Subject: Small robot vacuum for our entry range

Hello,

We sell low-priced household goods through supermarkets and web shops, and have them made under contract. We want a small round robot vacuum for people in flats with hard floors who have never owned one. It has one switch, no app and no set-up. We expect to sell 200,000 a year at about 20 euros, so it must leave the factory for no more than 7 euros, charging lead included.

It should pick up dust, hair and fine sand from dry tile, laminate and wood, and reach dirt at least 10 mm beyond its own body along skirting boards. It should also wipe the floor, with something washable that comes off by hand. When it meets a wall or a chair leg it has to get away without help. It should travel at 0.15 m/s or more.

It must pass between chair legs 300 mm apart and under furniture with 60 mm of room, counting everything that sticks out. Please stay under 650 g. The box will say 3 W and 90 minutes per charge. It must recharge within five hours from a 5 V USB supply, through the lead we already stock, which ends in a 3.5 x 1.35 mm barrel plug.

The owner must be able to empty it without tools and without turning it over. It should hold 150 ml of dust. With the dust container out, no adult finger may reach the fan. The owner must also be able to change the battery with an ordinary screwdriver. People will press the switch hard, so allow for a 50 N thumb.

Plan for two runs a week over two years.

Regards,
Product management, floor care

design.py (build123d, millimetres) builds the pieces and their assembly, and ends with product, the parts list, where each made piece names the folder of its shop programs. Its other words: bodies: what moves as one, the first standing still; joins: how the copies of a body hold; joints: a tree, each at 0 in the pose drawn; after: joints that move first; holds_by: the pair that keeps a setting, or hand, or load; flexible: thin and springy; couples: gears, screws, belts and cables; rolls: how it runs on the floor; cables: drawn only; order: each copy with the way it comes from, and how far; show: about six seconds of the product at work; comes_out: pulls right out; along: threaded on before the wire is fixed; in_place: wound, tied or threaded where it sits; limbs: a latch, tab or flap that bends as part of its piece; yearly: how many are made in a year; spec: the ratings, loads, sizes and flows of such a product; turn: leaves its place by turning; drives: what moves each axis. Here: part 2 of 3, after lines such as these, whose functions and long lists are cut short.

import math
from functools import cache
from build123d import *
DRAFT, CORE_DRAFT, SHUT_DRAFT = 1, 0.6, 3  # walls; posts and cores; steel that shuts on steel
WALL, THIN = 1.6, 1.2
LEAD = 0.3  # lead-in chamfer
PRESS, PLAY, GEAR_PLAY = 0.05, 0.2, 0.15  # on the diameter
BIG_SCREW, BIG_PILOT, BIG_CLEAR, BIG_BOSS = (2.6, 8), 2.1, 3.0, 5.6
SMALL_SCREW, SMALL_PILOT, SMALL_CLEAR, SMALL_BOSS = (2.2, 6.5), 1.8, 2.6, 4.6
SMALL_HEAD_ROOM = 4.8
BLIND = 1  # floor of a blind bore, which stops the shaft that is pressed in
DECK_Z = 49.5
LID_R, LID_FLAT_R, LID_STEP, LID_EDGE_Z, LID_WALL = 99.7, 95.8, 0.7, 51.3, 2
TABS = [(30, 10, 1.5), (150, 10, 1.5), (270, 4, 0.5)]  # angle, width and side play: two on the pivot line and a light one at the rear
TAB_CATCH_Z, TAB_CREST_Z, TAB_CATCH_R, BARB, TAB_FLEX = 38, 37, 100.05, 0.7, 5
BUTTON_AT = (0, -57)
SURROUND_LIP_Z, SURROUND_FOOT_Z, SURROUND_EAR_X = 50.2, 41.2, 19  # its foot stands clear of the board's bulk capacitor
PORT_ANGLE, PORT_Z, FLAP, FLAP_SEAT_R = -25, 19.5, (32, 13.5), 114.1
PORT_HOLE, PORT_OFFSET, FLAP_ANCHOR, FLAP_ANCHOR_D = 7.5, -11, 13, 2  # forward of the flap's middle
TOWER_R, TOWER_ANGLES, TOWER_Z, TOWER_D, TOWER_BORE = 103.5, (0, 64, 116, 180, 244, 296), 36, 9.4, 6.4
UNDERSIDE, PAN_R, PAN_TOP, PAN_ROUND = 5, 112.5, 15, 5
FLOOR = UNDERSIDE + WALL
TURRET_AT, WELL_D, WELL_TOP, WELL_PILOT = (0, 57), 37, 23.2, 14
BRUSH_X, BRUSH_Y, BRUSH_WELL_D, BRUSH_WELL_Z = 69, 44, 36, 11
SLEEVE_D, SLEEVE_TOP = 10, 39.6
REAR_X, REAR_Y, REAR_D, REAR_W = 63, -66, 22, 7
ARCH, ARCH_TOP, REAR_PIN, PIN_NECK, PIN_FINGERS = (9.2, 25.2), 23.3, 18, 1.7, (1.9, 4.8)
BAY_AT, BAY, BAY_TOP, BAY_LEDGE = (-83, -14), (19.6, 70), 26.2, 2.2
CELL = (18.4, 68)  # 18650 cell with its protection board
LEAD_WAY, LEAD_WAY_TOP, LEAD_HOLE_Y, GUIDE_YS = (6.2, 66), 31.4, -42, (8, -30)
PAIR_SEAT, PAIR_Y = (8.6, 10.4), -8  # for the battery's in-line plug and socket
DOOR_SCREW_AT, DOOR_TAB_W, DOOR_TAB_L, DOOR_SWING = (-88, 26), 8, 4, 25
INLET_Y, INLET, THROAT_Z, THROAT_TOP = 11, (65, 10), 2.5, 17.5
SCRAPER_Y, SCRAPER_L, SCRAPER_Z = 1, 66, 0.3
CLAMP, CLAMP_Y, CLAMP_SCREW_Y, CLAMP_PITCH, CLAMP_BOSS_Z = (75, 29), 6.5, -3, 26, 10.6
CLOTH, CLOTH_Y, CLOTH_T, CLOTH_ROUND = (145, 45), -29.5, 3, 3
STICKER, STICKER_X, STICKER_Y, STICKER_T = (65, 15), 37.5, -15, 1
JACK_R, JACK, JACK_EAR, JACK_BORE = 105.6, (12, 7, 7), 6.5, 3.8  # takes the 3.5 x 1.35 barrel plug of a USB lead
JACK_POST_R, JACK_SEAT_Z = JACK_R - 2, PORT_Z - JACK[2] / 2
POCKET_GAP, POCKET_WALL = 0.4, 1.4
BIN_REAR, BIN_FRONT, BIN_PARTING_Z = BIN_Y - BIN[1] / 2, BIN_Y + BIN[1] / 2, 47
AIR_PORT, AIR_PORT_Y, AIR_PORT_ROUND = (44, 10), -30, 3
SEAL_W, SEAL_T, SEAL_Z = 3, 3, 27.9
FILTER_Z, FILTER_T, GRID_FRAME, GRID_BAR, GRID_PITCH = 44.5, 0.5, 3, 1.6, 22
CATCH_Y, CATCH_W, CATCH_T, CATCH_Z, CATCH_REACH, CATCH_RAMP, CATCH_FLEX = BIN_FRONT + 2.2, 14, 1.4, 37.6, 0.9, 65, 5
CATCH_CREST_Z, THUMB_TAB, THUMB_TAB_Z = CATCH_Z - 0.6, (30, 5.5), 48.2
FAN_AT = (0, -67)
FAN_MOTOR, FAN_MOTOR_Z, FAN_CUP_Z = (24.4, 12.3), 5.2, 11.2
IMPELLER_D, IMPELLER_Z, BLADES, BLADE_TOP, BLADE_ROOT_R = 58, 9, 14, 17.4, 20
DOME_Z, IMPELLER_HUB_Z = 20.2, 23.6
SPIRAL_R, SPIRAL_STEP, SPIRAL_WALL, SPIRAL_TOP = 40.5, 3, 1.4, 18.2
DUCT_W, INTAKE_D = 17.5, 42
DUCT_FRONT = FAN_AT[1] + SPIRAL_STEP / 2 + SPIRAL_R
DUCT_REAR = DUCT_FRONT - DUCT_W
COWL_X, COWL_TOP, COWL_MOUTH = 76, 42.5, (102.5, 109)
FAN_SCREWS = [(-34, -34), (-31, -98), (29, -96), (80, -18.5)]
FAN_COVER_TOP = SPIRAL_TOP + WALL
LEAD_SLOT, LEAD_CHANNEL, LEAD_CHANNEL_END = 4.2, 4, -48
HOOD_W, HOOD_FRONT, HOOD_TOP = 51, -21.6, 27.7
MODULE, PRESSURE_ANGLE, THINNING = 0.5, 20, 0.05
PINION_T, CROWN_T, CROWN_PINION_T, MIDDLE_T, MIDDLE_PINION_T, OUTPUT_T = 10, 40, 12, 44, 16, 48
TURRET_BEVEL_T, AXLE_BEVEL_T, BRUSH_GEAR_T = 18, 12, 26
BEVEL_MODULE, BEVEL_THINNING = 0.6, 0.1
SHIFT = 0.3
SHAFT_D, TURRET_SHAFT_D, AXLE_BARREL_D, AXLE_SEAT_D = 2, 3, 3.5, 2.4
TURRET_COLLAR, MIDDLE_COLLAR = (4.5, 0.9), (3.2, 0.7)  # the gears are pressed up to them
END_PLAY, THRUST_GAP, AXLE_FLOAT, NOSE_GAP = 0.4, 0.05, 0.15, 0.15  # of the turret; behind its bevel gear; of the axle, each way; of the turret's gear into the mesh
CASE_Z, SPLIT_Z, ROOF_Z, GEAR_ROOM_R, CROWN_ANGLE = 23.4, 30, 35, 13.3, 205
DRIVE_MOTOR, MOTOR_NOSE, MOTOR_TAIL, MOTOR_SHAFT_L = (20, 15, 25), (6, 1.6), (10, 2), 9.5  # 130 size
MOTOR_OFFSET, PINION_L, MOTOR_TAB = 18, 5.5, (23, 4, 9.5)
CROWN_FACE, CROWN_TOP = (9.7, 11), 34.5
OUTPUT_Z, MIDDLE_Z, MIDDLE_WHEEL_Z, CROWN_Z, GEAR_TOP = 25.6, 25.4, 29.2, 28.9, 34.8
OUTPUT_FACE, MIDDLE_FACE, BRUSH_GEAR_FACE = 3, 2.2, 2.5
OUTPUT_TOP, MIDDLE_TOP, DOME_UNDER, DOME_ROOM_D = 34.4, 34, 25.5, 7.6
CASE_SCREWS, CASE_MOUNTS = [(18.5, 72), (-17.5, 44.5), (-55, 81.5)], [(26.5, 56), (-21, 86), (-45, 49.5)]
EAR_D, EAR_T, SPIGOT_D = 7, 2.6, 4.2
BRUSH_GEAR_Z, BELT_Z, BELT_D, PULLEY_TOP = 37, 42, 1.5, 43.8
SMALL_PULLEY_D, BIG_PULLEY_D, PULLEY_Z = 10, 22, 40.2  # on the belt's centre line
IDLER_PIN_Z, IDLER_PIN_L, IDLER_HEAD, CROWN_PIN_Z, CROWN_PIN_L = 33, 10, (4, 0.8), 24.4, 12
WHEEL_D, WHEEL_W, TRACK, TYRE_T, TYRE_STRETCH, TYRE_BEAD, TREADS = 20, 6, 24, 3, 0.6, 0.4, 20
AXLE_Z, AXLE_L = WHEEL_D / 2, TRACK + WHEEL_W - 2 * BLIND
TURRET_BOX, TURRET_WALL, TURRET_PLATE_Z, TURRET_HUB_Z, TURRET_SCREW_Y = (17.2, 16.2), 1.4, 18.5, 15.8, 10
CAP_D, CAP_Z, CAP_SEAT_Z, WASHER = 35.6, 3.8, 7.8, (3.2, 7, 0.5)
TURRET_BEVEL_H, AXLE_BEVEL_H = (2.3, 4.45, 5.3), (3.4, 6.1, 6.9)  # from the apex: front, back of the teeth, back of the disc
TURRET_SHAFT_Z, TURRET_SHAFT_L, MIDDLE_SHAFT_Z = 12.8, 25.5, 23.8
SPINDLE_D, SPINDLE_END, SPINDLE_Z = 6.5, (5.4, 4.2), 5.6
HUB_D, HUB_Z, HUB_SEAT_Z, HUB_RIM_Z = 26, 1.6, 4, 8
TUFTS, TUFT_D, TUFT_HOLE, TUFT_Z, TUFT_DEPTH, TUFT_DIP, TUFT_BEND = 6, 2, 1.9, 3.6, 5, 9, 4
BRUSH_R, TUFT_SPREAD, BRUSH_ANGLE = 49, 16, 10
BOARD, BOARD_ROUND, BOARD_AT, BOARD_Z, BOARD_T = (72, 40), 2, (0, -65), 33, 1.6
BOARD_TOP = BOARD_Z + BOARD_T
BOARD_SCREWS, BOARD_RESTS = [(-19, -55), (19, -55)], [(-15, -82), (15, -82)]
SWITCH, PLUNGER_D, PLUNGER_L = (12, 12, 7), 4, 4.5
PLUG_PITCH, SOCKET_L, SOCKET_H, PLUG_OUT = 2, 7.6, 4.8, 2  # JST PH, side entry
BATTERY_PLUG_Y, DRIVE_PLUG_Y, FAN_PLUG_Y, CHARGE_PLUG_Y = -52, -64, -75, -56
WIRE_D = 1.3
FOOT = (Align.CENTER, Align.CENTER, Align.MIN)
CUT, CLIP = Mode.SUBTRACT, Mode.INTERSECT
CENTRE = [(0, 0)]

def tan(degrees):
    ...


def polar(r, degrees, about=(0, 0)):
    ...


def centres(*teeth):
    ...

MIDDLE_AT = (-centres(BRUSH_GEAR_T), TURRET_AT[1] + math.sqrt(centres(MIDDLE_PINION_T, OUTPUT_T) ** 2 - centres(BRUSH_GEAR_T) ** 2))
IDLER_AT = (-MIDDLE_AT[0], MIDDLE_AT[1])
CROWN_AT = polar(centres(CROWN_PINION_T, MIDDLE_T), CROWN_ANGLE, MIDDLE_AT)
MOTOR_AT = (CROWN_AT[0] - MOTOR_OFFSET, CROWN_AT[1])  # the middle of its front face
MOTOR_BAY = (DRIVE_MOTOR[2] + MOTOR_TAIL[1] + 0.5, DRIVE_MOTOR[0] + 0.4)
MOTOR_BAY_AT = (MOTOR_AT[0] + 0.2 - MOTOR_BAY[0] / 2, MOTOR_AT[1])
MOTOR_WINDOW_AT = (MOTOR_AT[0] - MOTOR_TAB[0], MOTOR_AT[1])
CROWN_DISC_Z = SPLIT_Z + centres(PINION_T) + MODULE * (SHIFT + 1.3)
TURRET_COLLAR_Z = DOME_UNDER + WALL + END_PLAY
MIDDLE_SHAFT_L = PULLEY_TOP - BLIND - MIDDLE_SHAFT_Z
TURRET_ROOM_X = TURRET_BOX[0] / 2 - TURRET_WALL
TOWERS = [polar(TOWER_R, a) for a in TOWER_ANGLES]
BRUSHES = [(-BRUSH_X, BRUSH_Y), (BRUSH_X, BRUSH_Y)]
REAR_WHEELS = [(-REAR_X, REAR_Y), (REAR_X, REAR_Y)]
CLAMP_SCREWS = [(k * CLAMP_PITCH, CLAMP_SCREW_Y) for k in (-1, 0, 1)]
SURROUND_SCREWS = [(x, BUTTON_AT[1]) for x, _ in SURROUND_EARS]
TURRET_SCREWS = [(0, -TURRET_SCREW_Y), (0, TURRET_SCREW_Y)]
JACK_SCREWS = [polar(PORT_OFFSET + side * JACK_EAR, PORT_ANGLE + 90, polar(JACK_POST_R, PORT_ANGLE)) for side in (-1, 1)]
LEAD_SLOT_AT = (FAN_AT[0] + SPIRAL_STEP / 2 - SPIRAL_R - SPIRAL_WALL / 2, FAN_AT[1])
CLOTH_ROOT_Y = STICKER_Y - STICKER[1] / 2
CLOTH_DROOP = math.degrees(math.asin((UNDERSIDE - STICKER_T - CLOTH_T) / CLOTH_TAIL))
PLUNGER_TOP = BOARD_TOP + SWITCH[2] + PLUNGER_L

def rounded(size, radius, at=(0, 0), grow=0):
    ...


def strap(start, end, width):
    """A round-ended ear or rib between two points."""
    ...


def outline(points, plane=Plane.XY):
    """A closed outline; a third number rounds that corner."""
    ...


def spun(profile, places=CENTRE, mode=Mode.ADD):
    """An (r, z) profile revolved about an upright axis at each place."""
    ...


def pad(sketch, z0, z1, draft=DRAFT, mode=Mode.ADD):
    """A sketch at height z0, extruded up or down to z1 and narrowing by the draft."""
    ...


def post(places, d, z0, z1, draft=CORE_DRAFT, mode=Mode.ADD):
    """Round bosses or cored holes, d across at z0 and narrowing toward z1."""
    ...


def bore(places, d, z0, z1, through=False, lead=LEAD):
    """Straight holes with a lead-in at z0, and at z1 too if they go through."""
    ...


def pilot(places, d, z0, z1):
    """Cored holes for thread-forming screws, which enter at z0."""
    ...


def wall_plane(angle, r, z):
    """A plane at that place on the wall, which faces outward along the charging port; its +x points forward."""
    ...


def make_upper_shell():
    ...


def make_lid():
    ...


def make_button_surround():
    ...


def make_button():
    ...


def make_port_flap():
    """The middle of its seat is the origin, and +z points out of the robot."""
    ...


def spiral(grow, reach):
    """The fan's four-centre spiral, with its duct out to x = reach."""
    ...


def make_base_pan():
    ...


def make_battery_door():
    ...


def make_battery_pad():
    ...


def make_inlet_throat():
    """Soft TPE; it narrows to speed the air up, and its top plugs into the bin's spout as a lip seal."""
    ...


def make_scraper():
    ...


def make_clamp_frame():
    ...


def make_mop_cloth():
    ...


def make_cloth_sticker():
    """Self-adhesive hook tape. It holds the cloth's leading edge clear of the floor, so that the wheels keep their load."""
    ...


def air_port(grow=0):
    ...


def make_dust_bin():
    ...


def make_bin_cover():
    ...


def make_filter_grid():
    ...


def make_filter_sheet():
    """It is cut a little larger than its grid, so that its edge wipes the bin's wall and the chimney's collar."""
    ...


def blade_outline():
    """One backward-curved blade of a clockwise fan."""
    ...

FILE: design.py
@cache
def make_impeller():
    disc_top, r = IMPELLER_Z + THIN, FAN_MOTOR[0] / 2
    with BuildPart() as impeller:
        # a disc, and a dome that covers the motor and its hooks
        inside = [(0, DOME_Z), (r + 2.4, DOME_Z, 1.5), (r + 3, IMPELLER_Z), (IMPELLER_D / 2, IMPELLER_Z)]
        outside = [(IMPELLER_D / 2, disc_top), (r + 4.15, disc_top, 2), (r + 3.55, DOME_Z + THIN, 2.7), (2.4, DOME_Z + THIN), (2.3, IMPELLER_HUB_Z + BLIND), (0, IMPELLER_HUB_Z + BLIND)]
        spun(inside + outside)
        blade = pad(blade_outline(), disc_top, BLADE_TOP, CORE_DRAFT, Mode.PRIVATE)
        with PolarLocations(0, BLADES):
            add(blade)
        bore(CENTRE, SHAFT_D - PRESS, DOME_Z, IMPELLER_HUB_Z)
    return impeller.part


def hood_outline(grow=0):
    half, front = HOOD_W / 2 + grow, HOOD_FRONT + grow
    with BuildSketch() as sketch:
        with BuildLine():
            FilletPolyline((half, FAN_AT[1]), (half, front), (-half, front), (-half, FAN_AT[1]), radius=5 + grow)
            CenterArc(FAN_AT, half, 180, 180)
        make_face()
    return sketch.sketch


def cowl_form(inset, z0, past):
    """The rising end of the duct, which leads the air up to the slots."""
    rear, front = DUCT_REAR - WALL + inset, DUCT_FRONT + WALL - inset
    with BuildPart() as form:
        pad(outline([(COWL_X - 2, rear), (COWL_MOUTH[0] + past, rear), (COWL_MOUTH[1] + past, front), (COWL_X - 2, front)]), z0, COWL_TOP - inset, SHUT_DRAFT)
        ramp = Plane((COWL_X, 0, FAN_COVER_TOP - 1.4 * inset), z_dir=(1, 0, -1))
        split(bisect_by=ramp, keep=Keep.TOP)
    return form.part


@cache
def make_fan_cover():
    with BuildPart() as cover:
        with BuildSketch(Plane.XY.offset(SPIRAL_TOP)):
            add(spiral(WALL, COWL_X + 10))
            add(hood_outline())
            for at in FAN_SCREWS[:3]:
                add(strap(at, FAN_AT, EAR_D + 1))
            add(strap(FAN_SCREWS[3], (FAN_SCREWS[3][0], DUCT_FRONT), EAR_D + 1))
        extrude(amount=WALL)
        add(cowl_form(0, SPIRAL_TOP, 0))
        add(cowl_form(WALL, SPIRAL_TOP, 1.5), mode=CUT)
        post([FAN_AT], INTAKE_D + 2, FAN_COVER_TOP, SPIRAL_TOP, 30, CUT)
        # a rib that locates the hood, collars for two posts, and a tongue that closes the lead slot on the leads
        with BuildSketch(Plane.XY.offset(FAN_COVER_TOP)):
            add(hood_outline(-POCKET_WALL - 0.15) - hood_outline(-POCKET_WALL - 1.15))
        extrude(amount=0.8)
        post(FAN_SCREWS[1::2], EAR_D + 1, SPIRAL_TOP, SPIRAL_TOP - THIN, 0)
        bore(FAN_SCREWS[1::2], BIG_BOSS + 0.1, SPIRAL_TOP - THIN, SPIRAL_TOP, lead=0.2)
        pad(rounded((SPIRAL_WALL, LEAD_SLOT), 0, LEAD_SLOT_AT), SPIRAL_TOP, FAN_MOTOR_Z + WIRE_D)
        post(FAN_SCREWS, BIG_CLEAR, SPIRAL_TOP, FAN_COVER_TOP, 0, CUT)
    return cover.part


def guard_openings():
    """The port of the hood: four bars keep fingers and litter out of the fan."""
    with BuildSketch() as sketch:
        add(air_port())
        with Locations((0, AIR_PORT_Y)):
            with GridLocations(AIR_PORT[0] / 5, 1, 4, 1):
                Rectangle(THIN, 2 * AIR_PORT[1], mode=CUT)
    return sketch.sketch


@cache
def make_intake_hood():
    with BuildPart() as intake:
        pad(hood_outline(), FAN_COVER_TOP, HOOD_TOP)
        pad(hood_outline(-POCKET_WALL), FAN_COVER_TOP, HOOD_TOP - POCKET_WALL, mode=CUT)
        pad(air_port(SEAL_W), HOOD_TOP, SEAL_Z, 0)  # the seal's land
        pad(guard_openings(), HOOD_TOP - POCKET_WALL, SEAL_Z, 0, CUT)
        # posts and rests for the board
        post(BOARD_SCREWS, SMALL_BOSS + 0.2, HOOD_TOP, BOARD_Z)
        pilot(BOARD_SCREWS, SMALL_PILOT, BOARD_Z, HOOD_TOP - 0.3)
        post(BOARD_RESTS, 2.4, HOOD_TOP, BOARD_Z)
    return intake.part


@cache
def make_intake_seal():
    """Soft open-cell foam, squeezed by a third: it pushes the bin up with under 1.5 N."""
    with BuildPart() as seal:
        pad(rounded(AIR_PORT, AIR_PORT_ROUND, grow=SEAL_W), 0, SEAL_T, 0)
        pad(rounded(AIR_PORT, AIR_PORT_ROUND), 0, SEAL_T, 0, CUT)
    return seal.part


# ================================================================ gears
def half_tooth(teeth, shift, r, thinning=THINNING):
    """Half the angle, in radians, that an involute tooth spans at radius r."""
    alpha, pitch_r = math.radians(PRESSURE_ANGLE), centres(teeth)
    here = math.acos(min(1, pitch_r * math.cos(alpha) / r))
    thickness = MODULE * (math.pi / 2 + 2 * shift * math.tan(alpha)) - thinning
    return thickness / (2 * pitch_r) + math.tan(alpha) - alpha - math.tan(here) + here


def flank(teeth, shift=0, thinning=THINNING):
    """(radius, half angle) of a tooth at its root, the foot of the involute, half way up and its tip."""
    root, tip = (centres(teeth) + MODULE * (shift + depth) for depth in (-1.25, 1))
    foot = max(root + 0.1, centres(teeth) * math.cos(math.radians(PRESSURE_ANGLE)))
    return [(r, half_tooth(teeth, shift, r, thinning)) for r in (root, foot, (foot + tip) / 2, tip)]


def toothed(teeth, side):
    """A gear's outline from one flank; the first tooth lies on +x."""
    up, down = ([polar(r, way * math.degrees(half)) for r, half in side] for way in (-1, 1))
    with BuildLine() as tooth:
        Line(up[:2])
        ThreePointArc(up[1:])
        Line(up[3], down[3])
        ThreePointArc(down[:0:-1])
        Polyline(down[1], down[0], polar(side[0][0], 360 / teeth - math.degrees(side[0][1])))
    with BuildSketch() as sketch:
        make_face([place * edge for place in PolarLocations(0, teeth) for edge in tooth.edges()])
    return sketch.sketch


def spur(teeth, shift=0):
    return toothed(teeth, flank(teeth, shift))


def crown_section(r):
    """A crown tooth at radius r, as the rack that the pinion rolls on there; it hangs from z = 0."""
    rolling = r * PINION_T / CROWN_T
    slope = math.tan(math.acos(centres(PINION_T) * math.cos(math.radians(PRESSURE_ANGLE)) / rolling))
    width = 2 * rolling * (math.pi / PINION_T - half_tooth(PINION_T, SHIFT, rolling)) - 2 * THINNING
    level = SPLIT_Z + rolling - CROWN_DISC_Z
    root, tip = ((width / 2 + (z - level) * slope, z) for z in (0, -2.25 * MODULE))
    return outline([root, tip, (-tip[0], tip[1]), (-root[0], root[1])], Plane.YZ.offset(r))


def bevel_gear(teeth, mate, heights, hub_d, hub_back):
    """A straight bevel gear on a backing disc, with its apex at the origin, before its bore; the hub's back takes the thrust."""
    front, back, disc = heights
    cone = math.atan2(teeth, mate)
    virtual = teeth / math.cos(cone)
    tooth = flank(virtual, thinning=BEVEL_THINNING * MODULE / BEVEL_MODULE)
    side = [(r * math.cos(cone) * back / (centres(mate) - (r - centres(virtual)) * math.sin(cone)), half / math.cos(cone)) for r, half in tooth]
    tip_r = BEVEL_MODULE * (teeth / 2 + math.cos(cone))
    with BuildPart() as gear:
        loft([Pos(Z=z) * toothed(teeth, [(r * z / back, half) for r, half in side]) for z in (front, back)], ruled=True)
        post(CENTRE, 2 * tip_r, 0, disc, 0, CLIP)
        post(CENTRE, 2 * tip_r, back, disc, 0)
        post(CENTRE, hub_d, disc, hub_back, 0)
    return gear.part


@cache
def make_motor_pinion():
    with BuildPart() as pinion:
        extrude(spur(PINION_T, SHIFT), PINION_L)
        bore(CENTRE, SHAFT_D - PRESS, 0, PINION_L - BLIND, lead=0.15)
    return pinion.part


@cache
def make_crown_gear():
    disc, top = CROWN_DISC_Z - CROWN_Z, GEAR_TOP - CROWN_Z
    with BuildPart() as gear:
        extrude(spur(CROWN_PINION_T, SHIFT), disc)
        post(CENTRE, 2 * CROWN_FACE[1] + 0.3, disc, CROWN_TOP - CROWN_Z, 0)
        post(CENTRE, 5, disc, top, 0)
        tooth = loft([crown_section(r) for r in CROWN_FACE], ruled=True, mode=Mode.PRIVATE)
        with Locations((0, 0, disc)), PolarLocations(0, CROWN_T):
            add(tooth)
        bore(CENTRE, SHAFT_D + GEAR_PLAY, 0, top, True)
    return gear.part


@cache
def make_middle_gear():
    wheel, top = MIDDLE_WHEEL_Z - MIDDLE_Z, MIDDLE_TOP - MIDDLE_Z
    with BuildPart() as gear:
        extrude(spur(MIDDLE_PINION_T), wheel)
        extrude(Pos(Z=wheel) * spur(MIDDLE_T, -SHIFT), MIDDLE_FACE)
        post(CENTRE, 2 * centres(MIDDLE_T) - 4.4, wheel + MIDDLE_FACE, wheel + 1.4, mode=CUT)
        post(CENTRE, 4.5, wheel, top)
        bore(CENTRE, SHAFT_D - PRESS, 0, top, True, 0.2)
    return gear.part


@cache
def make_output_gear():
    """Its rim hangs round the dome of the gearbox, and its hub sits on the shaft's collar."""
    web, seat, top = OUTPUT_FACE - 1, TURRET_COLLAR_Z + TURRET_COLLAR[1] - OUTPUT_Z, OUTPUT_TOP - OUTPUT_Z
    with BuildPart() as gear:
        extrude(spur(OUTPUT_T), OUTPUT_FACE)
        post(CENTRE, 2 * centres(OUTPUT_T) - 4.4, 0, web, mode=CUT)
        post(CENTRE, 6.8, web, top)
        post(CENTRE, TURRET_COLLAR[0] + 0.3, web, seat, 0, CUT)
        bore(CENTRE, TURRET_SHAFT_D - PRESS, seat, top, True)
    return gear.part


def belt_groove(pitch_d, z, flange):
    """A round-bottomed groove, from its lower lip to its upper one."""
    r = pitch_d / 2
    return [(r + flange, z - 1.1), (r - BELT_D / 2, z - 0.75, 0.74), (r - BELT_D / 2, z + 0.75, 0.74), (r + flange, z + 1.1)]


def pulley_gear():
    """A brush gear with its small pulley, before its bore."""
    top, flange = PULLEY_TOP - BRUSH_GEAR_Z, 0.9
    rim = SMALL_PULLEY_D / 2 + flange
    with BuildPart() as gear:
        extrude(spur(BRUSH_GEAR_T), BRUSH_GEAR_FACE)
        spun([(0, BRUSH_GEAR_FACE), (rim - 0.1, BRUSH_GEAR_FACE), *belt_groove(SMALL_PULLEY_D, BELT_Z - BRUSH_GEAR_Z, flange), (rim, top), (0, top)])
        spun([(2.1, top), (3.3, top), (3.2, 3.2), (2.2, 3.2)], mode=CUT)
        spun([(2.2, 0), (4.6, 0), (4.4, 1.8), (2.3, 1.8)], mode=CUT)
    return gear.part


@cache
def make_brush_gear():
    with BuildPart() as gear:
        add(pulley_gear())
        bore(CENTRE, SHAFT_D - PRESS, 0, PULLEY_TOP - BLIND - BRUSH_GEAR_Z, lead=0.2)
    return gear.part


@cache
def make_idler_gear():
    """Its hub ends 0.3 under the head of its pin."""
    hub_top = IDLER_PIN_Z + IDLER_PIN_L - 0.3 - BRUSH_GEAR_Z
    with BuildPart() as gear:
        add(pulley_gear())
        post(CENTRE, IDLER_HEAD[0] + 1, hub_top, PULLEY_TOP - BRUSH_GEAR_Z, 0, CUT)
        bore(CENTRE, SHAFT_D + GEAR_PLAY, 0, hub_top, True, 0.2)
    return gear.part


@cache
def make_turret_bevel():
    """It is pressed on until the shaft meets the floor of its bore. If the shaft sinks, its nose stops on the axle's barrel before its teeth can bottom."""
    back = TURRET_HUB_Z - THRUST_GAP - AXLE_Z
    with BuildPart() as gear:
        add(bevel_gear(TURRET_BEVEL_T, AXLE_BEVEL_T, TURRET_BEVEL_H, 6, back))
        post(CENTRE, 4.2, TURRET_BEVEL_H[0], AXLE_BARREL_D / 2 + NOSE_GAP, 45)
        bore(CENTRE, TURRET_SHAFT_D - PRESS, back, TURRET_SHAFT_Z - AXLE_Z, lead=0.2)
    return gear.part


@cache
def make_axle_bevel():
    """It passes clear over a wheel's knurl, and is pressed up to the axle's barrel."""
    back = TURRET_ROOM_X - AXLE_FLOAT
    with BuildPart() as gear:
        add(bevel_gear(AXLE_BEVEL_T, TURRET_BEVEL_T, AXLE_BEVEL_H, 4.6, back))
        bore(CENTRE, AXLE_SEAT_D - PRESS, AXLE_BEVEL_H[0], back, lead=0.15)
    return gear.part


def shaft_profile(*stretches):
    """The (r, z) outline of stretches (diameter, z of its end) that follow each other from z = 0; both ends have a lead-in."""
    starts = [0, *(z for _, z in stretches)]
    side = [(d / 2, z) for (d, end), start in zip(stretches, starts) for z in (start, end)]
    (r0, _), (r1, length) = side[0], side[-1]
    return [(0, 0), (r0 - LEAD, 0), (r0, LEAD), *side[1:-1], (r1, length - LEAD), (r1 - LEAD, length), (0, length)]


def collared(d, length, collar, z):
    return shaft_profile((d, z), (collar[0], z + collar[1]), (d, length))


TURRET_SHAFT = collared(TURRET_SHAFT_D, TURRET_SHAFT_L, TURRET_COLLAR, TURRET_COLLAR_Z - TURRET_SHAFT_Z)
MIDDLE_SHAFT = collared(SHAFT_D, MIDDLE_SHAFT_L, MIDDLE_COLLAR, MIDDLE_TOP - MIDDLE_SHAFT_Z)
IDLER_PIN = shaft_profile((SHAFT_D, IDLER_PIN_L), (IDLER_HEAD[0], IDLER_PIN_L + IDLER_HEAD[1]))
# the barrel and the bevel gear fill the turret from wall to wall, and so locate the axle
AXLE_STEPS = [AXLE_L / 2 + x for x in (AXLE_FLOAT - TURRET_ROOM_X, AXLE_BEVEL_H[0], AXLE_BEVEL_H[2], AXLE_L / 2)]
DRIVE_AXLE = shaft_profile(*zip((SHAFT_D, AXLE_BARREL_D, AXLE_SEAT_D, SHAFT_D), AXLE_STEPS))


def shaft(profile):
    """A pointed steel shaft; a knurl adds 0.1 where a gear or wheel is pressed on, and is drawn plain."""
    with BuildPart() as wire:
        spun(profile)
    return wire.part


@cache
def make_turret_shaft():
    """Its top stands out of the gearbox, where an anvil backs it while the bevel gear is pressed on."""
    return shaft(TURRET_SHAFT)


@cache
def make_middle_shaft():
    return shaft(MIDDLE_SHAFT)


@cache
def make_drive_axle():
    return shaft(DRIVE_AXLE)


@cache
def make_idler_pin():
    return shaft(IDLER_PIN)


# ================================================================ gearbox, turret and wheels
def gear_room(grow):
    """The plan of the gear room, with its neck to the motor bay."""
    nose_x = MOTOR_BAY_AT[0] + MOTOR_BAY[0] / 2 + WALL - grow
    with BuildSketch() as sketch:
        add(outline([TURRET_AT, (TURRET_AT[0], MIDDLE_AT[1]), MIDDLE_AT, CROWN_AT]))
        offset(amount=GEAR_ROOM_R + grow)
        add(rounded((CROWN_AT[0] - nose_x, MOTOR_BAY[1] + 2 * grow), 0, ((CROWN_AT[0] + nose_x) / 2, MOTOR_AT[1])))
    return sketch.sketch


def ear(at):
    """An ear from a screw to the nearest point inside the gearbox."""
    inside = [TURRET_AT, (TURRET_AT[0], MIDDLE_AT[1]), MIDDLE_AT, CROWN_AT, (min(at[0], CROWN_AT[0]), MOTOR_AT[1])]
    return strap(at, min(inside, key=lambda p: math.dist(p, at)), EAR_D)


def gearbox_rooms(floor, way):
    """Hollows one half of the gearbox out from the split: gear room, motor bay and the seat of the motor's nose."""
    pad(gear_room(0), SPLIT_Z, floor, mode=CUT)
    pad(rounded(MOTOR_BAY, 0.6, MOTOR_BAY_AT), SPLIT_Z, SPLIT_Z + way * DRIVE_MOTOR[1] / 2, mode=CUT)
    with Locations((*MOTOR_AT, SPLIT_Z)):
        Cylinder(MOTOR_NOSE[0] / 2 + 0.05, 6, rotation=(0, 90, 0), mode=CUT)


@cache
def make_gearbox_case():
    floor = CASE_Z + WALL
    with BuildPart() as case:
        pad(gear_room(WALL), SPLIT_Z, CASE_Z)
        pad(rounded(MOTOR_BAY, 0.6, MOTOR_BAY_AT, WALL), SPLIT_Z, SPLIT_Z - DRIVE_MOTOR[1] / 2 - WALL)
        for at in CASE_SCREWS + CASE_MOUNTS:
            pad(ear(at), SPLIT_Z - EAR_T, SPLIT_Z, 0)
        post(CASE_SCREWS, BIG_BOSS - 0.2, SPLIT_Z - EAR_T, CASE_Z)
        gearbox_rooms(floor, -1)
        # spigots that set the cover, and a pilot ring that enters the turret well
        spun([(0, SPLIT_Z), (SPIGOT_D / 2, SPLIT_Z), (SPIGOT_D / 2, SPLIT_Z + 0.9), (0, SPLIT_Z + 0.9)], CASE_SCREWS)
        r, tip = WELL_PILOT / 2, WELL_TOP - WALL
        spun([(r - THIN, CASE_Z), (r, CASE_Z), (r, tip + LEAD), (r - LEAD, tip), (r - THIN, tip)], [TURRET_AT])
        # bearings; that of the turret's shaft lies in a dome, which makes room for the turret's long hub
        post([TURRET_AT], DOME_ROOM_D + 2 * THIN, floor, DOME_UNDER + WALL)
        post([TURRET_AT], DOME_ROOM_D, CASE_Z, DOME_UNDER, mode=CUT)
        post([MIDDLE_AT], 4.6, floor, MIDDLE_Z, 0)
        post([CROWN_AT], 4.8, floor, CROWN_Z)
        bore([TURRET_AT], TURRET_SHAFT_D + GEAR_PLAY, DOME_UNDER + WALL, DOME_UNDER, lead=0.15)
        bore([MIDDLE_AT], SHAFT_D + GEAR_PLAY, MIDDLE_Z, CASE_Z)
        bore([CROWN_AT], SHAFT_D + 0.05, CROWN_Z, CROWN_PIN_Z)
        pilot(CASE_SCREWS, BIG_PILOT, SPLIT_Z + 0.9, CASE_Z)
        post(CASE_MOUNTS, BIG_CLEAR, SPLIT_Z - EAR_T, SPLIT_Z, 0, CUT)
    return case.part


@cache
def make_gearbox_cover():
    top, bay_top = ROOF_Z + WALL, SPLIT_Z + DRIVE_MOTOR[1] / 2
    with BuildPart() as cover:
        pad(gear_room(WALL), SPLIT_Z, top)
        pad(rounded(MOTOR_BAY, 0.6, MOTOR_BAY_AT, WALL), SPLIT_Z, bay_top + WALL)
        for at in CASE_SCREWS:
            pad(ear(at), SPLIT_Z, SPLIT_Z + EAR_T, 0)
        gearbox_rooms(ROOF_Z, 1)
        pad(rounded((5, 13), 1, MOTOR_WINDOW_AT), bay_top, bay_top + WALL, 0, CUT)  # for the motor's tabs
        post([(CROWN_AT[0] - CROWN_FACE[0], CROWN_AT[1])], 3, ROOF_Z, CROWN_TOP + GEAR_PLAY, 0)  # backs the crown over its pinion
        # bearings
        post([TURRET_AT], 6, top, top + 0.8, 0)
        post([IDLER_AT], 4.2, top, BRUSH_GEAR_Z, 0)
        post([CROWN_AT], 4.6, top, top + 1.1, 0)
        post([IDLER_AT], 4.8, ROOF_Z, IDLER_PIN_Z - BLIND, 0)
        bore([TURRET_AT], TURRET_SHAFT_D + GEAR_PLAY, ROOF_Z, top + 0.8)
        bore([MIDDLE_AT], SHAFT_D + GEAR_PLAY, ROOF_Z, top, lead=0.2)
        bore([CROWN_AT], SHAFT_D + 0.1, ROOF_Z, CROWN_PIN_Z + CROWN_PIN_L + 0.3)
        bore([IDLER_AT], SHAFT_D - PRESS, BRUSH_GEAR_Z, IDLER_PIN_Z)
        bore(CASE_SCREWS, SPIGOT_D + 0.15, SPLIT_Z, SPLIT_Z + 1, lead=0.2)
        post(CASE_SCREWS, BIG_CLEAR, SPLIT_Z, SPLIT_Z + EAR_T, 0, CUT)
    return cover.part


def axle_bearing():
    with Locations((0, 0, AXLE_Z)):
        Cylinder((SHAFT_D + GEAR_PLAY) / 2, AXLE_L, rotation=(0, 90, 0), mode=CUT)


@cache
def make_turret_body():
    """Its hub and its right wall take the thrust of the two bevel gears, and so set their mesh; bores and thrust faces are greased."""
    hub_top = DOME_UNDER - WASHER[2]
    with BuildPart() as body:
        pad(rounded((TURRET_BOX[0], 2 * TURRET_SCREW_Y + 7), 4), TURRET_PLATE_Z, TURRET_PLATE_Z + WALL, 0)
        pad(rounded(TURRET_BOX, 2.4), TURRET_PLATE_Z, AXLE_Z, CORE_DRAFT)
        post(TURRET_SCREWS, SMALL_BOSS + 0.2, TURRET_PLATE_Z, AXLE_Z - 0.6)
        pad(rounded(TURRET_BOX, 2.4, grow=-TURRET_WALL), AXLE_Z, TURRET_PLATE_Z, CORE_DRAFT, CUT)
        post(CENTRE, WASHER[1] - 0.4, TURRET_HUB_Z, hub_top)
        bore(CENTRE, TURRET_SHAFT_D + GEAR_PLAY, hub_top, TURRET_HUB_Z)
        pilot(TURRET_SCREWS, SMALL_PILOT, AXLE_Z - 0.6, TURRET_PLATE_Z - 1)
        axle_bearing()
    return body.part


@cache
def make_turret_cap():
    disc_top = CAP_Z + WALL
    with BuildPart() as cap:
        with BuildSketch(Plane.XY.offset(CAP_Z)):
            Circle(CAP_D / 2)
            with GridLocations(TURRET_BOX[0] + 12, 1, 2, 1):
                RectangleRounded(12, WHEEL_D - 0.6, 1, mode=CUT)
        extrude(amount=WALL)
        pad(rounded(TURRET_BOX, 2.4), disc_top, AXLE_Z, CORE_DRAFT)
        post(TURRET_SCREWS, SMALL_HEAD_ROOM + 2.4, disc_top, AXLE_Z)
        pad(rounded(TURRET_BOX, 2.4, grow=-TURRET_WALL), AXLE_Z, disc_top, CORE_DRAFT, CUT)
        post(TURRET_SCREWS, SMALL_HEAD_ROOM - 0.1, CAP_Z, CAP_SEAT_Z, mode=CUT)
        post(TURRET_SCREWS, SMALL_BOSS + 0.15, AXLE_Z, AXLE_Z - 0.7, 0, CUT)
        post(TURRET_SCREWS, SMALL_CLEAR, CAP_SEAT_Z, AXLE_Z, 0, CUT)
        axle_bearing()
    return cap.part


def wheel(d, width, hub_width, bore_d, floor=0):
    """A bead round its middle bites into the stretched tyre."""
    r, half, hub = d / 2 - TYRE_T, width / 2, hub_width / 2
    side = [(0, hub), (2.2, hub), (2.3, 0.7), (r - 1.3, 0.7), (r - THIN, half), (r - LEAD, half), (r, half - LEAD), (r, 1.1), (r + TYRE_BEAD, 0.5)]
    with BuildPart() as hub_:
        spun(side + [(x, -z) for x, z in reversed(side)])
        bore(CENTRE, bore_d, hub, floor - hub, not floor, 0.2)
    return hub_.part


def tyre(d, width):
    r, half, seat = d / 2, width / 2, d / 2 - TYRE_T - TYRE_STRETCH / 2
    with BuildPart() as ring:
        spun([(seat, -half), (r, -half, 1.4), (r, half, 1.4), (seat, half)])
        with PolarLocations(r, TREADS, 180 / TREADS):
            Box(1, 1, width, mode=CUT)
    return ring.part

@cache
def make_drive_wheel():
    return wheel(WHEEL_D, WHEEL_W, WHEEL_W, SHAFT_D - PRESS, BLIND)


@cache
def make_drive_tyre():
    return tyre(WHEEL_D, WHEEL_W)


@cache
def make_rear_wheel():
    return wheel(REAR_D, REAR_W, ARCH[0] - 0.8, SHAFT_D + PLAY)


@cache
def make_rear_tyre():
    return tyre(REAR_D, REAR_W)


# ================================================================ side brushes
def two_flats(grow):
    with BuildSketch() as sketch:
        Circle(SPINDLE_END[0] / 2 + grow)
        Rectangle(2 * SPINDLE_END[0], SPINDLE_END[1] + 2 * grow, mode=CLIP)
    return sketch.sketch


@cache
def make_brush_pulley():
    rim, web_top, shoulder = BIG_PULLEY_D / 2, PULLEY_Z + 1.4, BRUSH_WELL_Z - 0.1
    with BuildPart() as pulley:
        spun([(0, SLEEVE_TOP), (4.3, SLEEVE_TOP), (4.3, PULLEY_Z), (rim + 1, PULLEY_Z), *belt_groove(BIG_PULLEY_D, BELT_Z, 1), (rim + 1, PULLEY_TOP), (rim - 2, PULLEY_TOP), (rim - 2.1, web_top), (3.2, web_top), (3.1, PULLEY_TOP), (0, PULLEY_TOP)])
        with Locations((0, 0, web_top)), PolarLocations(0, 2, angular_range=180):
            Box(BIG_PULLEY_D - 3.6, 1, PULLEY_TOP - web_top, align=FOOT)
        post(CENTRE, SPINDLE_D, SLEEVE_TOP, shoulder)
        pad(two_flats(0), shoulder, SPINDLE_Z, CORE_DRAFT)
        post(CENTRE, 3.7, PULLEY_TOP, BRUSH_WELL_Z + 2, mode=CUT)
        pilot(CENTRE, SMALL_PILOT, SPINDLE_Z, BRUSH_WELL_Z + 0.5)
    return pulley.part


def tuft_place(k):
    """Where a tuft leaves the hub; its +z points outward and a little down."""
    return Rot(Z=360 * k / TUFTS) * Pos(HUB_D / 2, 0, TUFT_Z) * Rot(Y=90 + TUFT_DIP)


@cache
def make_brush_hub_moulding():
    """The hub before its tuft holes are drilled."""
    r, plate_top, top = HUB_D / 2, HUB_Z + 1.4, BRUSH_WELL_Z - 0.3
    with BuildPart() as hub:
        spun([(0, HUB_Z), (r - 0.1, HUB_Z, 0.8), (r, HUB_RIM_Z), (r - 1.3, HUB_RIM_Z), (r - 1.5, plate_top), (4.3, plate_top), (4.1, top), (0, top)])
        lug = pad(rounded((6, 4), 0, (r - 3.8, 0)), plate_top, TUFT_Z + 2.8, mode=Mode.PRIVATE)
        with PolarLocations(0, TUFTS):
            add(lug)
        pad(two_flats(0.08), top, SPINDLE_Z, CORE_DRAFT, CUT)
        post(CENTRE, SMALL_HEAD_ROOM, HUB_Z, HUB_SEAT_Z, 0, CUT)
        post(CENTRE, SMALL_CLEAR, HUB_SEAT_Z, SPINDLE_Z, 0, CUT)
    return hub.part


@cache
def make_brush_hub():
    r = TUFT_HOLE / 2
    hole = spun([(0, 1), (r, 1), (r, -TUFT_DEPTH), (0, -TUFT_DEPTH - r / tan(59))], mode=Mode.PRIVATE)
    with BuildPart() as hub:
        add(make_brush_hub_moulding())
        add([tuft_place(k) * hole for k in range(TUFTS)], mode=CUT)
    return hub.part


# ================================================================ bought parts
def make_tuft():
    focus, tip, strands = (0, -4), BRUSH_R - HUB_D / 2 + 4, 9
    pitch = TUFT_SPREAD / (strands - 1)
    fan = []
    for k in range(strands):
        angle = 90 - TUFT_SPREAD / 2 + k * pitch
        fan += [polar(tip / 2, angle - pitch / 2, focus), polar(tip, angle - pitch / 4, focus), polar(tip, angle + pitch / 4, focus)]
    fan += [polar(tip / 2, 90 + (TUFT_SPREAD + pitch) / 2, focus), (-0.6, -1), (0.6, -1)]
    with BuildPart() as tuft:
        post(CENTRE, TUFT_D, -TUFT_DEPTH, 2, 0)
        neck = spun([(0, 1), (TUFT_D / 2 - 0.2, 1), (0.3, 12), (0, 12)], mode=Mode.PRIVATE)
        add(Rot(Y=-TUFT_BEND) * (neck + extrude(outline(fan, Plane.YZ), 0.4, both=True, mode=Mode.PRIVATE)))
    return tuft.part


BELT_SPAN = math.dist(MIDDLE_AT, BRUSHES[0])


def make_belt():
    """As fitted, stretched by a fifth; the small pulley is at the origin and the large one on +x."""
    small, big = SMALL_PULLEY_D / 2, BIG_PULLEY_D / 2
    wrap = 90 + math.degrees(math.asin((big - small) / BELT_SPAN))
    with BuildPart() as belt:
        with BuildLine() as path:
            near = CenterArc((0, 0), small, wrap, 360 - 2 * wrap)
            far = CenterArc((BELT_SPAN, 0), big, -wrap, 2 * wrap)
            Line(near @ 1, far @ 0)
            Line(far @ 1, near @ 0)
        with BuildSketch(Plane(near @ 0, z_dir=near % 0)):
            Circle(BELT_D / 2)
        sweep(path=path.wire())
    return belt.part


def make_drive_motor():
    """130-size can; its front face is z = 0, and its tabs point to +y."""
    width, flats, length = DRIVE_MOTOR
    with BuildPart() as motor:
        with BuildSketch():
            Circle(width / 2)
            Rectangle(width, flats, mode=CLIP)
        extrude(amount=-length)
        post(CENTRE, MOTOR_NOSE[0], 0, MOTOR_NOSE[1], 0)
        post(CENTRE, MOTOR_TAIL[0], -length, -length - MOTOR_TAIL[1], 0)
        with Locations([(side * MOTOR_TAB[1], MOTOR_TAB[2] / 2, -MOTOR_TAB[0]) for side in (-1, 1)]):
            Box(2, MOTOR_TAB[2], 0.4)
        with Locations((0, flats / 2 + 0.6, -MOTOR_TAB[0])):
            Box(2 * MOTOR_TAB[1], 1.4, 2)  # suppression capacitor
        post(CENTRE, SHAFT_D + 0.06, MOTOR_NOSE[1], -length, 0, CUT)
    return motor.part


def make_fan_motor():
    d, height = FAN_MOTOR
    with BuildPart() as motor:
        spun([(0, 0), (d / 2, 0, 0.5), (d / 2, height, 0.8), (3.1, height), (3.1, height + 1.5), (0, height + 1.5)])
        with Locations([(-d / 2, side * 1.1, WIRE_D / 2) for side in (-1, 1)]):
            Box(4, 1.4, 0.4)
        post(CENTRE, SHAFT_D + 0.06, 1, height + 1.5, 0, CUT)
    return motor.part


def make_rod(d, z0, z1, lead=0.2):
    with BuildPart() as rod:
        post(CENTRE, d, z0, z1, 0)
        chamfer(rod.edges().filter_by(GeomType.CIRCLE), lead)
    return rod.part


def make_screw(size):
    """Pan-head thread-forming screw with a cross recess."""
    d, length = size
    with BuildPart() as screw:
        spun([(0, -length), (0.1 * d, -length), (d / 2, 0.8 * d - length), (d / 2, 0), (0.95 * d, 0), (0.95 * d, 0.48 * d), (0.63 * d, 0.83 * d), (0, 0.83 * d)])
        with Locations((0, 0, 0.4 * d)), PolarLocations(0, 2, angular_range=180):
            Box(d, 0.2 * d, d, align=FOOT, mode=CUT)
    return screw.part


def make_washer():
    with BuildPart() as washer:
        post(CENTRE, WASHER[1], 0, WASHER[2], 0)
        post(CENTRE, WASHER[0], 0, WASHER[2], 0, CUT)
    return washer.part


def make_switch():
    with BuildPart() as switch:
        Box(*SWITCH, align=FOOT)
        post(CENTRE, PLUNGER_D + 0.1, 2, SWITCH[2], 0, CUT)
    return switch.part


def make_charging_socket():
    """Its mouth faces +x."""
    ears = [(JACK_POST_R - JACK_R, side * JACK_EAR) for side in (-1, 1)]
    with BuildPart() as jack:
        Box(*JACK, align=FOOT)
        pad(strap(*ears, 5), 0, THIN, 0)
        post(ears, SMALL_CLEAR, 0, THIN, 0, CUT)
        with BuildSketch(Plane((JACK[0] / 2, 0, JACK[2] / 2), z_dir=(-1, 0, 0))):
            Circle(JACK_BORE / 2)
            Circle(0.65, mode=CUT)
        extrude(amount=9, mode=CUT)
        with Locations([(-JACK[0] / 2, side * 2, JACK[2] / 2) for side in (-1, 1)]):
            Box(5, 2, 0.4)
    return jack.part


def plug_section(ways, grow=0):
    """The keyed section of a plug, on the socket's mouth."""
    with BuildSketch(Plane.YZ) as sketch:
        with Locations((0, SOCKET_H / 2 - 0.2)):
            Rectangle(ways * PLUG_PITCH + 0.8 + 2 * grow, 3.2 + 2 * grow)
        with Locations((0, SOCKET_H - 0.7)):
            Rectangle(1.6 + 2 * grow, 1.4)
    return sketch.sketch


def make_socket(ways):
    """Its mouth is at x = 0 and faces +x."""
    with BuildPart() as socket:
        Box(SOCKET_L, ways * PLUG_PITCH + 1.9, SOCKET_H, align=(Align.MAX, Align.CENTER, Align.MIN))
        extrude(plug_section(ways, -0.02), -4.8, mode=CUT)
    return socket.part


def make_plug(ways):
    with BuildPart() as plug:
        extrude(plug_section(ways), -4.8)
        with Locations((PLUG_OUT / 2, 0, SOCKET_H / 2)):
            Box(PLUG_OUT, ways * PLUG_PITCH + 1.8, SOCKET_H - 0.3)
    return plug.part


def on_board(at):
    return (at[0] - BOARD_AT[0], at[1] - BOARD_AT[1])


@cache
def make_board():
    with BuildPart() as board:
        pad(rounded(BOARD, BOARD_ROUND), 0, BOARD_T, 0)
        post([on_board(at) for at in BOARD_SCREWS], SMALL_CLEAR + 0.1, 0, BOARD_T, 0, CUT)
    return board.part


# ================================================================ assembly
def meshed(driver_at, driver_teeth, driver_angle, at, teeth):
    """The angle at which a gear offers a gap to its driver's tooth."""
    line = math.degrees(math.atan2(at[1] - driver_at[1], at[0] - driver_at[0]))
    return line + 180 + 180 / teeth + (line - driver_angle) * driver_teeth / teeth


def belt_place(start, end):
    return Pos(*start, BELT_Z) * Rot(Z=math.degrees(math.atan2(end[1] - start[1], end[0] - start[0])))


CROWN_TURN = 180 / CROWN_T
MIDDLE_TURN = meshed(CROWN_AT, CROWN_PINION_T, CROWN_TURN, MIDDLE_AT, MIDDLE_T)
OUTPUT_TURN = meshed(MIDDLE_AT, MIDDLE_PINION_T, MIDDLE_TURN, TURRET_AT, OUTPUT_T)
IDLER_TURN = meshed(MIDDLE_AT, BRUSH_GEAR_T, 0, IDLER_AT, BRUSH_GEAR_T)
UPWARD, ACROSS = Rot(X=180), Rot(Y=90)
MOTOR_PLACE = Plane((*MOTOR_AT, SPLIT_Z), x_dir=(0, 1, 0), z_dir=(1, 0, 0)).location
AXLE_PLACE = Pos(*TURRET_AT, AXLE_Z) * ACROSS
WHEEL_PLACES = [AXLE_PLACE * Rot(X=angle) * Pos(Z=-TRACK / 2) for angle in (0, 180)]
CLOTH_PLACE = Pos(0, CLOTH_ROOT_Y, UNDERSIDE - STICKER_T) * Rot(X=CLOTH_DROOP) * Pos(0, CLOTH_Y - CLOTH_ROOT_Y, -CLOTH_T)
REAR_PLACES = [Pos(*at, REAR_D / 2) * ACROSS for at in REAR_WHEELS]
BRUSH_PLACES = [Pos(*at) * Rot(Z=math.copysign(BRUSH_ANGLE, at[0])) for at in BRUSHES]
JACK_PLACE = Rot(Z=PORT_ANGLE) * Pos(JACK_R, PORT_OFFSET, JACK_SEAT_Z)
FLAP_PLACE = wall_plane(PORT_ANGLE, FLAP_SEAT_R, PORT_Z).location
BATTERY_PLUG, DRIVE_PLUG, FAN_PLUG = (Pos(-BOARD[0] / 2, y, BOARD_TOP) * Rot(Z=180) for y in (BATTERY_PLUG_Y, DRIVE_PLUG_Y, FAN_PLUG_Y))
CHARGE_PLUG = Pos(BOARD[0] / 2, CHARGE_PLUG_Y, BOARD_TOP)
PAIR_PLACE = Pos(BAY_AT[0], PAIR_Y + (SOCKET_L - PLUG_OUT) / 2, BAY_TOP) * Rot(Z=90)
CELL_Z = BAY_TOP - CELL[0] / 2

if __name__ == "__main__":
    big_screw, small_screw, tuft, belt = make_screw(BIG_SCREW), make_screw(SMALL_SCREW), make_tuft(), make_belt()
    socket, plug, rear_pin = make_socket(2), make_plug(2), make_rod(SHAFT_D, 0, REAR_PIN)
    assembly = Compound(children=[
        Location() * make_base_pan(),  # Base pan-1
        Location() * make_upper_shell(),  # Upper shell-1
        *[Pos(*at, TOWER_Z - WALL) * UPWARD * big_screw for at in TOWERS],  # Shell screw
        Location() * make_lid(),  # Lid-1
        Pos(*BUTTON_AT) * make_button_surround(),  # Button surround-1
        *[Pos(*at, SURROUND_FOOT_Z) * UPWARD * small_screw for at in SURROUND_SCREWS],  # Surround screw
        Pos(*BUTTON_AT) * make_button(),  # Button-1
        FLAP_PLACE * make_port_flap(),  # Port flap-1
        Location() * make_dust_bin(),  # Dust bin-1
        Location() * make_bin_cover(),  # Bin cover-1
        Location() * make_filter_grid(),  # Filter grid-1
        Pos(Z=FILTER_Z) * make_filter_sheet(),  # Filter sheet-1
        Pos(0, INLET_Y) * make_inlet_throat(),  # Inlet throat-1
        Pos(0, SCRAPER_Y) * make_scraper(),  # Scraper-1
        Location() * make_clamp_frame(),  # Clamp frame-1
        *[Pos(*at, CLAMP_BOSS_Z + 1.5) * small_screw for at in CLAMP_SCREWS],  # Clamp screw
        CLOTH_PLACE * make_mop_cloth(),  # Mop cloth-1
        *[Pos(side * STICKER_X, STICKER_Y, UNDERSIDE - STICKER_T) * make_cloth_sticker() for side in (-1, 1)],  # Cloth sticker
        Pos(*FAN_AT, FAN_MOTOR_Z) * make_fan_motor(),  # Fan motor-1
        Pos(*FAN_AT, FAN_MOTOR_Z) * make_rod(SHAFT_D, 1, IMPELLER_HUB_Z - FAN_MOTOR_Z),  # Fan motor shaft-1
        Pos(*FAN_AT) * make_impeller(),  # Impeller-1
        Location() * make_fan_cover(),  # Fan cover-1
        Location() * make_intake_hood(),  # Intake hood-1
        Pos(0, AIR_PORT_Y, SEAL_Z) * make_intake_seal(),  # Intake seal-1
        *[Pos(*at, FAN_COVER_TOP) * big_screw for at in FAN_SCREWS],  # Fan cover screw
        Location() * make_gearbox_case(),  # Gearbox case-1
        Location() * make_gearbox_cover(),  # Gearbox cover-1
        *[Pos(*at, SPLIT_Z + EAR_T) * big_screw for at in CASE_SCREWS],  # Gearbox screw
        *[Pos(*at, SPLIT_Z) * big_screw for at in CASE_MOUNTS],  # Mounting screw
        MOTOR_PLACE * make_drive_motor(),  # Drive motor-1
        MOTOR_PLACE * make_rod(SHAFT_D, -DRIVE_MOTOR[2], MOTOR_SHAFT_L),  # Drive motor shaft-1
        MOTOR_PLACE * Pos(Z=MOTOR_SHAFT_L + BLIND - PINION_L) * Rot(Z=90) * make_motor_pinion(),  # Motor pinion-1
        Pos(*CROWN_AT, CROWN_PIN_Z) * make_rod(SHAFT_D, 0, CROWN_PIN_L),  # Crown pin-1
        Pos(*CROWN_AT, CROWN_Z) * Rot(Z=CROWN_TURN) * make_crown_gear(),  # Crown gear-1
        Pos(*MIDDLE_AT, MIDDLE_SHAFT_Z) * make_middle_shaft(),  # Middle shaft-1
        Pos(*MIDDLE_AT, MIDDLE_Z) * Rot(Z=MIDDLE_TURN) * make_middle_gear(),  # Middle gear-1
        Pos(*TURRET_AT, TURRET_SHAFT_Z) * make_turret_shaft(),  # Turret shaft-1
        Pos(*TURRET_AT, OUTPUT_Z) * Rot(Z=OUTPUT_TURN) * make_output_gear(),  # Output gear-1
        Pos(*MIDDLE_AT, BRUSH_GEAR_Z) * make_brush_gear(),  # Brush gear-1
        Pos(*IDLER_AT, BRUSH_GEAR_Z) * Rot(Z=IDLER_TURN) * make_idler_gear(),  # Idler gear-1
        Pos(*IDLER_AT, IDLER_PIN_Z) * make_idler_pin(),  # Idler pin-1
        Pos(*TURRET_AT, DOME_UNDER - WASHER[2]) * make_washer(),  # Thrust washer-1
        Pos(*TURRET_AT) * make_turret_body(),  # Turret body-1
        Pos(*TURRET_AT) * make_turret_cap(),  # Turret cap-1
        *[Pos(*TURRET_AT) * Pos(*at, CAP_SEAT_Z) * UPWARD * small_screw for at in TURRET_SCREWS],  # Turret screw
        Pos(*TURRET_AT, AXLE_Z) * make_turret_bevel(),  # Turret bevel gear-1
        AXLE_PLACE * Rot(Z=180 / AXLE_BEVEL_T) * make_axle_bevel(),  # Axle bevel gear-1
        AXLE_PLACE * Pos(Z=-AXLE_L / 2) * make_drive_axle(),  # Drive axle-1
        *[place * make_drive_wheel() for place in WHEEL_PLACES],  # Drive wheel
        *[place * make_drive_tyre() for place in WHEEL_PLACES],  # Drive tyre
        *[place * Pos(Z=-REAR_PIN / 2) * rear_pin for place in REAR_PLACES],  # Rear pin
        *[place * make_rear_wheel() for place in REAR_PLACES],  # Rear wheel
        *[place * make_rear_tyre() for place in REAR_PLACES],  # Rear tyre
        *[place * make_brush_pulley() for place in BRUSH_PLACES],  # Brush pulley
        *[place * make_brush_hub() for place in BRUSH_PLACES],  # Brush hub
        *[place * tuft_place(k) * tuft for place in BRUSH_PLACES for k in range(TUFTS)],  # Tuft
        *[Pos(*at, HUB_SEAT_Z) * UPWARD * small_screw for at in BRUSHES],  # Brush screw
        *[belt_place(start, end) * belt for start, end in zip((MIDDLE_AT, IDLER_AT), BRUSHES)],  # Belt
        Pos(*BAY_AT, CELL_Z) * Rot(X=90) * make_rod(CELL[0], -CELL[1] / 2, CELL[1] / 2, 0.6),  # Battery-1
        Location() * make_battery_door(),  # Battery door-1
        Pos(*BAY_AT, FLOOR) * make_battery_pad(),  # Battery pad-1
        Pos(*DOOR_SCREW_AT, FLOOR + 0.6) * UPWARD * small_screw,  # Door screw-1
        Pos(*BOARD_AT, BOARD_Z) * make_board(),  # Board-1
        *[Pos(*at, BOARD_TOP) * small_screw for at in BOARD_SCREWS],  # Board screw
        Pos(*BUTTON_AT, BOARD_TOP) * make_switch(),  # Power switch-1
        Pos(*BUTTON_AT) * make_rod(PLUNGER_D, PLUNGER_TOP - PLUNGER_L - 2.6, PLUNGER_TOP),  # Switch plunger-1
        BATTERY_PLUG * make_socket(3),  # Battery socket-1
        *[place * make_plug(3) for place in (BATTERY_PLUG, PAIR_PLACE)],  # Battery plug
        PAIR_PLACE * make_socket(3),  # In-line socket-1
        *[place * socket for place in (DRIVE_PLUG, FAN_PLUG, CHARGE_PLUG)],  # Lead socket
        *[place * plug for place in (DRIVE_PLUG, FAN_PLUG, CHARGE_PLUG)],  # Lead plug
        JACK_PLACE * make_charging_socket(),  # Charging socket-1
        *[Pos(*at, JACK_SEAT_Z + THIN) * small_screw for at in JACK_SCREWS],  # Socket screw
    ])


# ================================================================ product
def made(name, material, finish, **more):
    return {name: {"folder": name.lower().replace(" ", "_"), "material": material, "finish": finish, **more}}


def copies(name, *numbers):
    return [f"{name}-{k}" for k in numbers]


def put(names, way=None, travel=30):
    names = [names] if isinstance(names, str) else names
    return {"put": names, "from": list(way), "travel": travel} if way else {"put": names}


def hinge(name, at, z, axis=(0, 0, 1), on="frame"):
    return {"name": name, "type": "hinge", "on": on, "moves": name, "at": [*at, z], "axis": list(axis)}


def lid_tab(k):
    """A tab of the lid, which bends inward to let go."""
    x, y = polar(LID_R - 0.6, TABS[k][0])
    box = [[x - 7, y - 7, TAB_CREST_Z - 3], [x + 7, y + 7, DECK_Z - 0.1]]
    return {"name": f"tab {k + 1}", "of": "Lid-1", "box": box, "at": [x, y, DECK_Z], "axis": [*polar(1, TABS[k][0] + 90), 0], "range": [0, TAB_FLEX]}


def flap_leaf():
    """The free end of the port flap, which folds outward beside its anchor."""
    x = FLAP_ANCHOR - 2.5
    root = Plane(FLAP_PLACE * Pos(x, 0, 0.4))
    return {"name": "port flap", "of": "Port flap-1", "box": [[-FLAP[0], -FLAP[1], -6], [x, FLAP[1], 2]], "at": list(root.origin), "axis": list(root.y_dir), "range": [0, 90]}


def catch_leaf():
    """The catch of the bin's cover, which bends outward to let go."""
    box = [[-CATCH_W, BIN_FRONT, CATCH_Z - 4], [CATCH_W, CATCH_Y + 3, THUMB_TAB_Z - 0.1]]
    return {"name": "cover catch", "of": "Bin cover-1", "box": box, "at": [0, CATCH_Y + 1, THUMB_TAB_Z], "axis": list(RIGHT), "range": [0, CATCH_FLEX]}


def cloth_tail():
    """Behind its hook tape the cloth is limp: it trails on the floor by its own weight, and rides up over a bump."""
    box = [[-CLOTH[0], -CLOTH[1], -1], [CLOTH[0], CLOTH_ROOT_Y - CLOTH_Y, CLOTH_T + 1]]
    return {"name": "cloth tail", "of": "Mop cloth-1", "box": box, "at": [0, CLOTH_ROOT_Y, UNDERSIDE - STICKER_T - CLOTH_T / 2], "axis": list(LEFT), "range": [0, CLOTH_DROOP]}


def brush_group(side):
    tufts = [put(f"Tuft-{side * TUFTS + k + 1}", Plane(BRUSH_PLACES[side] * tuft_place(k)).z_dir, 8) for k in range(TUFTS)]
    return {"group": f"brush {side + 1}", "steps": [put(f"Brush hub-{side + 1}"), *tufts]}


def rear_group(k):
    return {"group": f"rear wheel {k}", "steps": [put(f"Rear wheel-{k}"), put(f"Rear tyre-{k}", RIGHT, 10), put(f"Rear pin-{k}", RIGHT, REAR_PIN)]}


def lead(colour, start, way, via, plug, pole):
    """One wire from a terminal, past the given points, into one pole of a plug."""
    end = (plug * Pos(PLUG_OUT, pole * PLUG_PITCH, SOCKET_H / 2)).position
    points = [Vector(start), *map(Vector, via), end]
    ways = [Vector(way), *((c - a).normalized() for a, c in zip(points, points[2:])), -Plane(plug).x_dir]
    return {"d": WIRE_D, "finish": f"{colour} plastic", "through": [["frame", list(p), list(w)] for p, w in zip(points, ways)]}


def drive_lead(colour, side):
    """It drops below the belt, and runs along the battery bay inside the guides."""
    x, z, s = BAY_AT[0] - 7.6, BAY_TOP + 2.4, side * 0.7
    start = (MOTOR_WINDOW_AT[0], MOTOR_AT[1] + side * MOTOR_TAB[1], SPLIT_Z + MOTOR_TAB[2])
    via = [(-68, 67 + 3 * side, 40.5), (-80 - s, 64 + s, 32), (-89 - s, 46, 27), (x - s, 24, z), (x - s, GUIDE_YS[0], z), (x - s, PAIR_Y, z), (x - s, GUIDE_YS[1], z), (x - s, -46, z), (-82 - s, -56 - s, 30), (-68, -60 - s, 31), (-52, DRIVE_PLUG_Y - side, 37)]
    return lead(colour, start, (-0.9, 0, 0.4), via, DRIVE_PLUG, side / 2)


def fan_lead(colour, side):
    y, z = FAN_AT[1] + side * 0.7, FAN_MOTOR_Z + WIRE_D / 2
    via = [(-19, y, z), (-30, y, z), (-37, y, z), (-41, y, z), (-45, y, z + 0.9), (-50, y - 1, 11), (-53 + side, y - 3, 19), (-51 + side, FAN_PLUG_Y + side, 30)]
    return lead(colour, (-FAN_MOTOR[0] / 2 - 2, FAN_AT[1] + side * 1.1, z), (-1, 0, 0), via, FAN_PLUG, -side / 2)


def pack_lead(colour, pole):
    """The battery's own lead, from the cell's front end to its plug."""
    x, y = BAY_AT[0] - pole * PLUG_PITCH, BAY_AT[1] + CELL[1] / 2 - 4
    return lead(colour, (x, y, BAY_TOP), (0, -0.7, 0.7), [(x, y - 8, BAY_TOP + SOCKET_H / 2)], PAIR_PLACE, pole)


def battery_lead(colour, pole):
    """From the in-line socket to the board, with a loop of slack that lets the socket out through the door."""
    x, y, z = BAY_AT[0] - pole * PLUG_PITCH, BATTERY_PLUG_Y - pole * PLUG_PITCH, BAY_TOP + SOCKET_H / 2
    via = [(x, -24, z), (x, -35, z), (x, LEAD_HOLE_Y, 33), (x + 2.5, LEAD_HOLE_Y - 2 - pole, 42), (-72, y + 4, 44), (-66, y + 2, 37), (-59, y, 30.5), (-50, y, 33.5)]
    return lead(colour, (x, PAIR_Y - (SOCKET_L + PLUG_OUT) / 2, z), (0, -1, 0), via, BATTERY_PLUG, pole)


def charge_lead(colour, side):
    start = (JACK_PLACE * Pos(-JACK[0] / 2 - 2.5, side * 2, JACK[2] / 2)).position
    via = [(74, -50 + side, 27), (56, CHARGE_PLUG_Y + side, 36)]
    return lead(colour, start, (*polar(-1, PORT_ANGLE), 0), via, CHARGE_PLUG, side / 2)


UP, DOWN, RIGHT, LEFT, AHEAD = (0, 0, 1), (0, 0, -1), (1, 0, 0), (-1, 0, 0), (0, 1, 0)
WHITE, GREY, BLACK, STEEL, NICKEL = "#f4f4f6 plastic", "#b9bcc0 plastic", "#1c1c1e plastic", "zinc steel", "nickel steel"
ACETAL, NATURAL, WIRE_STEEL = "acetal (POM)", "#efece0 plastic", "cold-heading steel C10C"
DRIVE_MOTOR_NAME = "brushed DC motor 130 size, 3.7 V 1.2 W, 6000 rpm, with knurled shaft and 100 nF suppression capacitor"
FAN_MOTOR_NAME = "flat brushed DC motor 24.4 x 12.3, 3.7 V 1.7 W, 9000 rpm, with knurled shaft and varistor suppression"
SWITCH_NAME = "latching push switch 12 x 12, 30 V 2 A, 2 mm travel"
BIG, SMALL = ({"bought": f"TAPPING {d}x{length}"} for d, length in (BIG_SCREW, SMALL_SCREW))
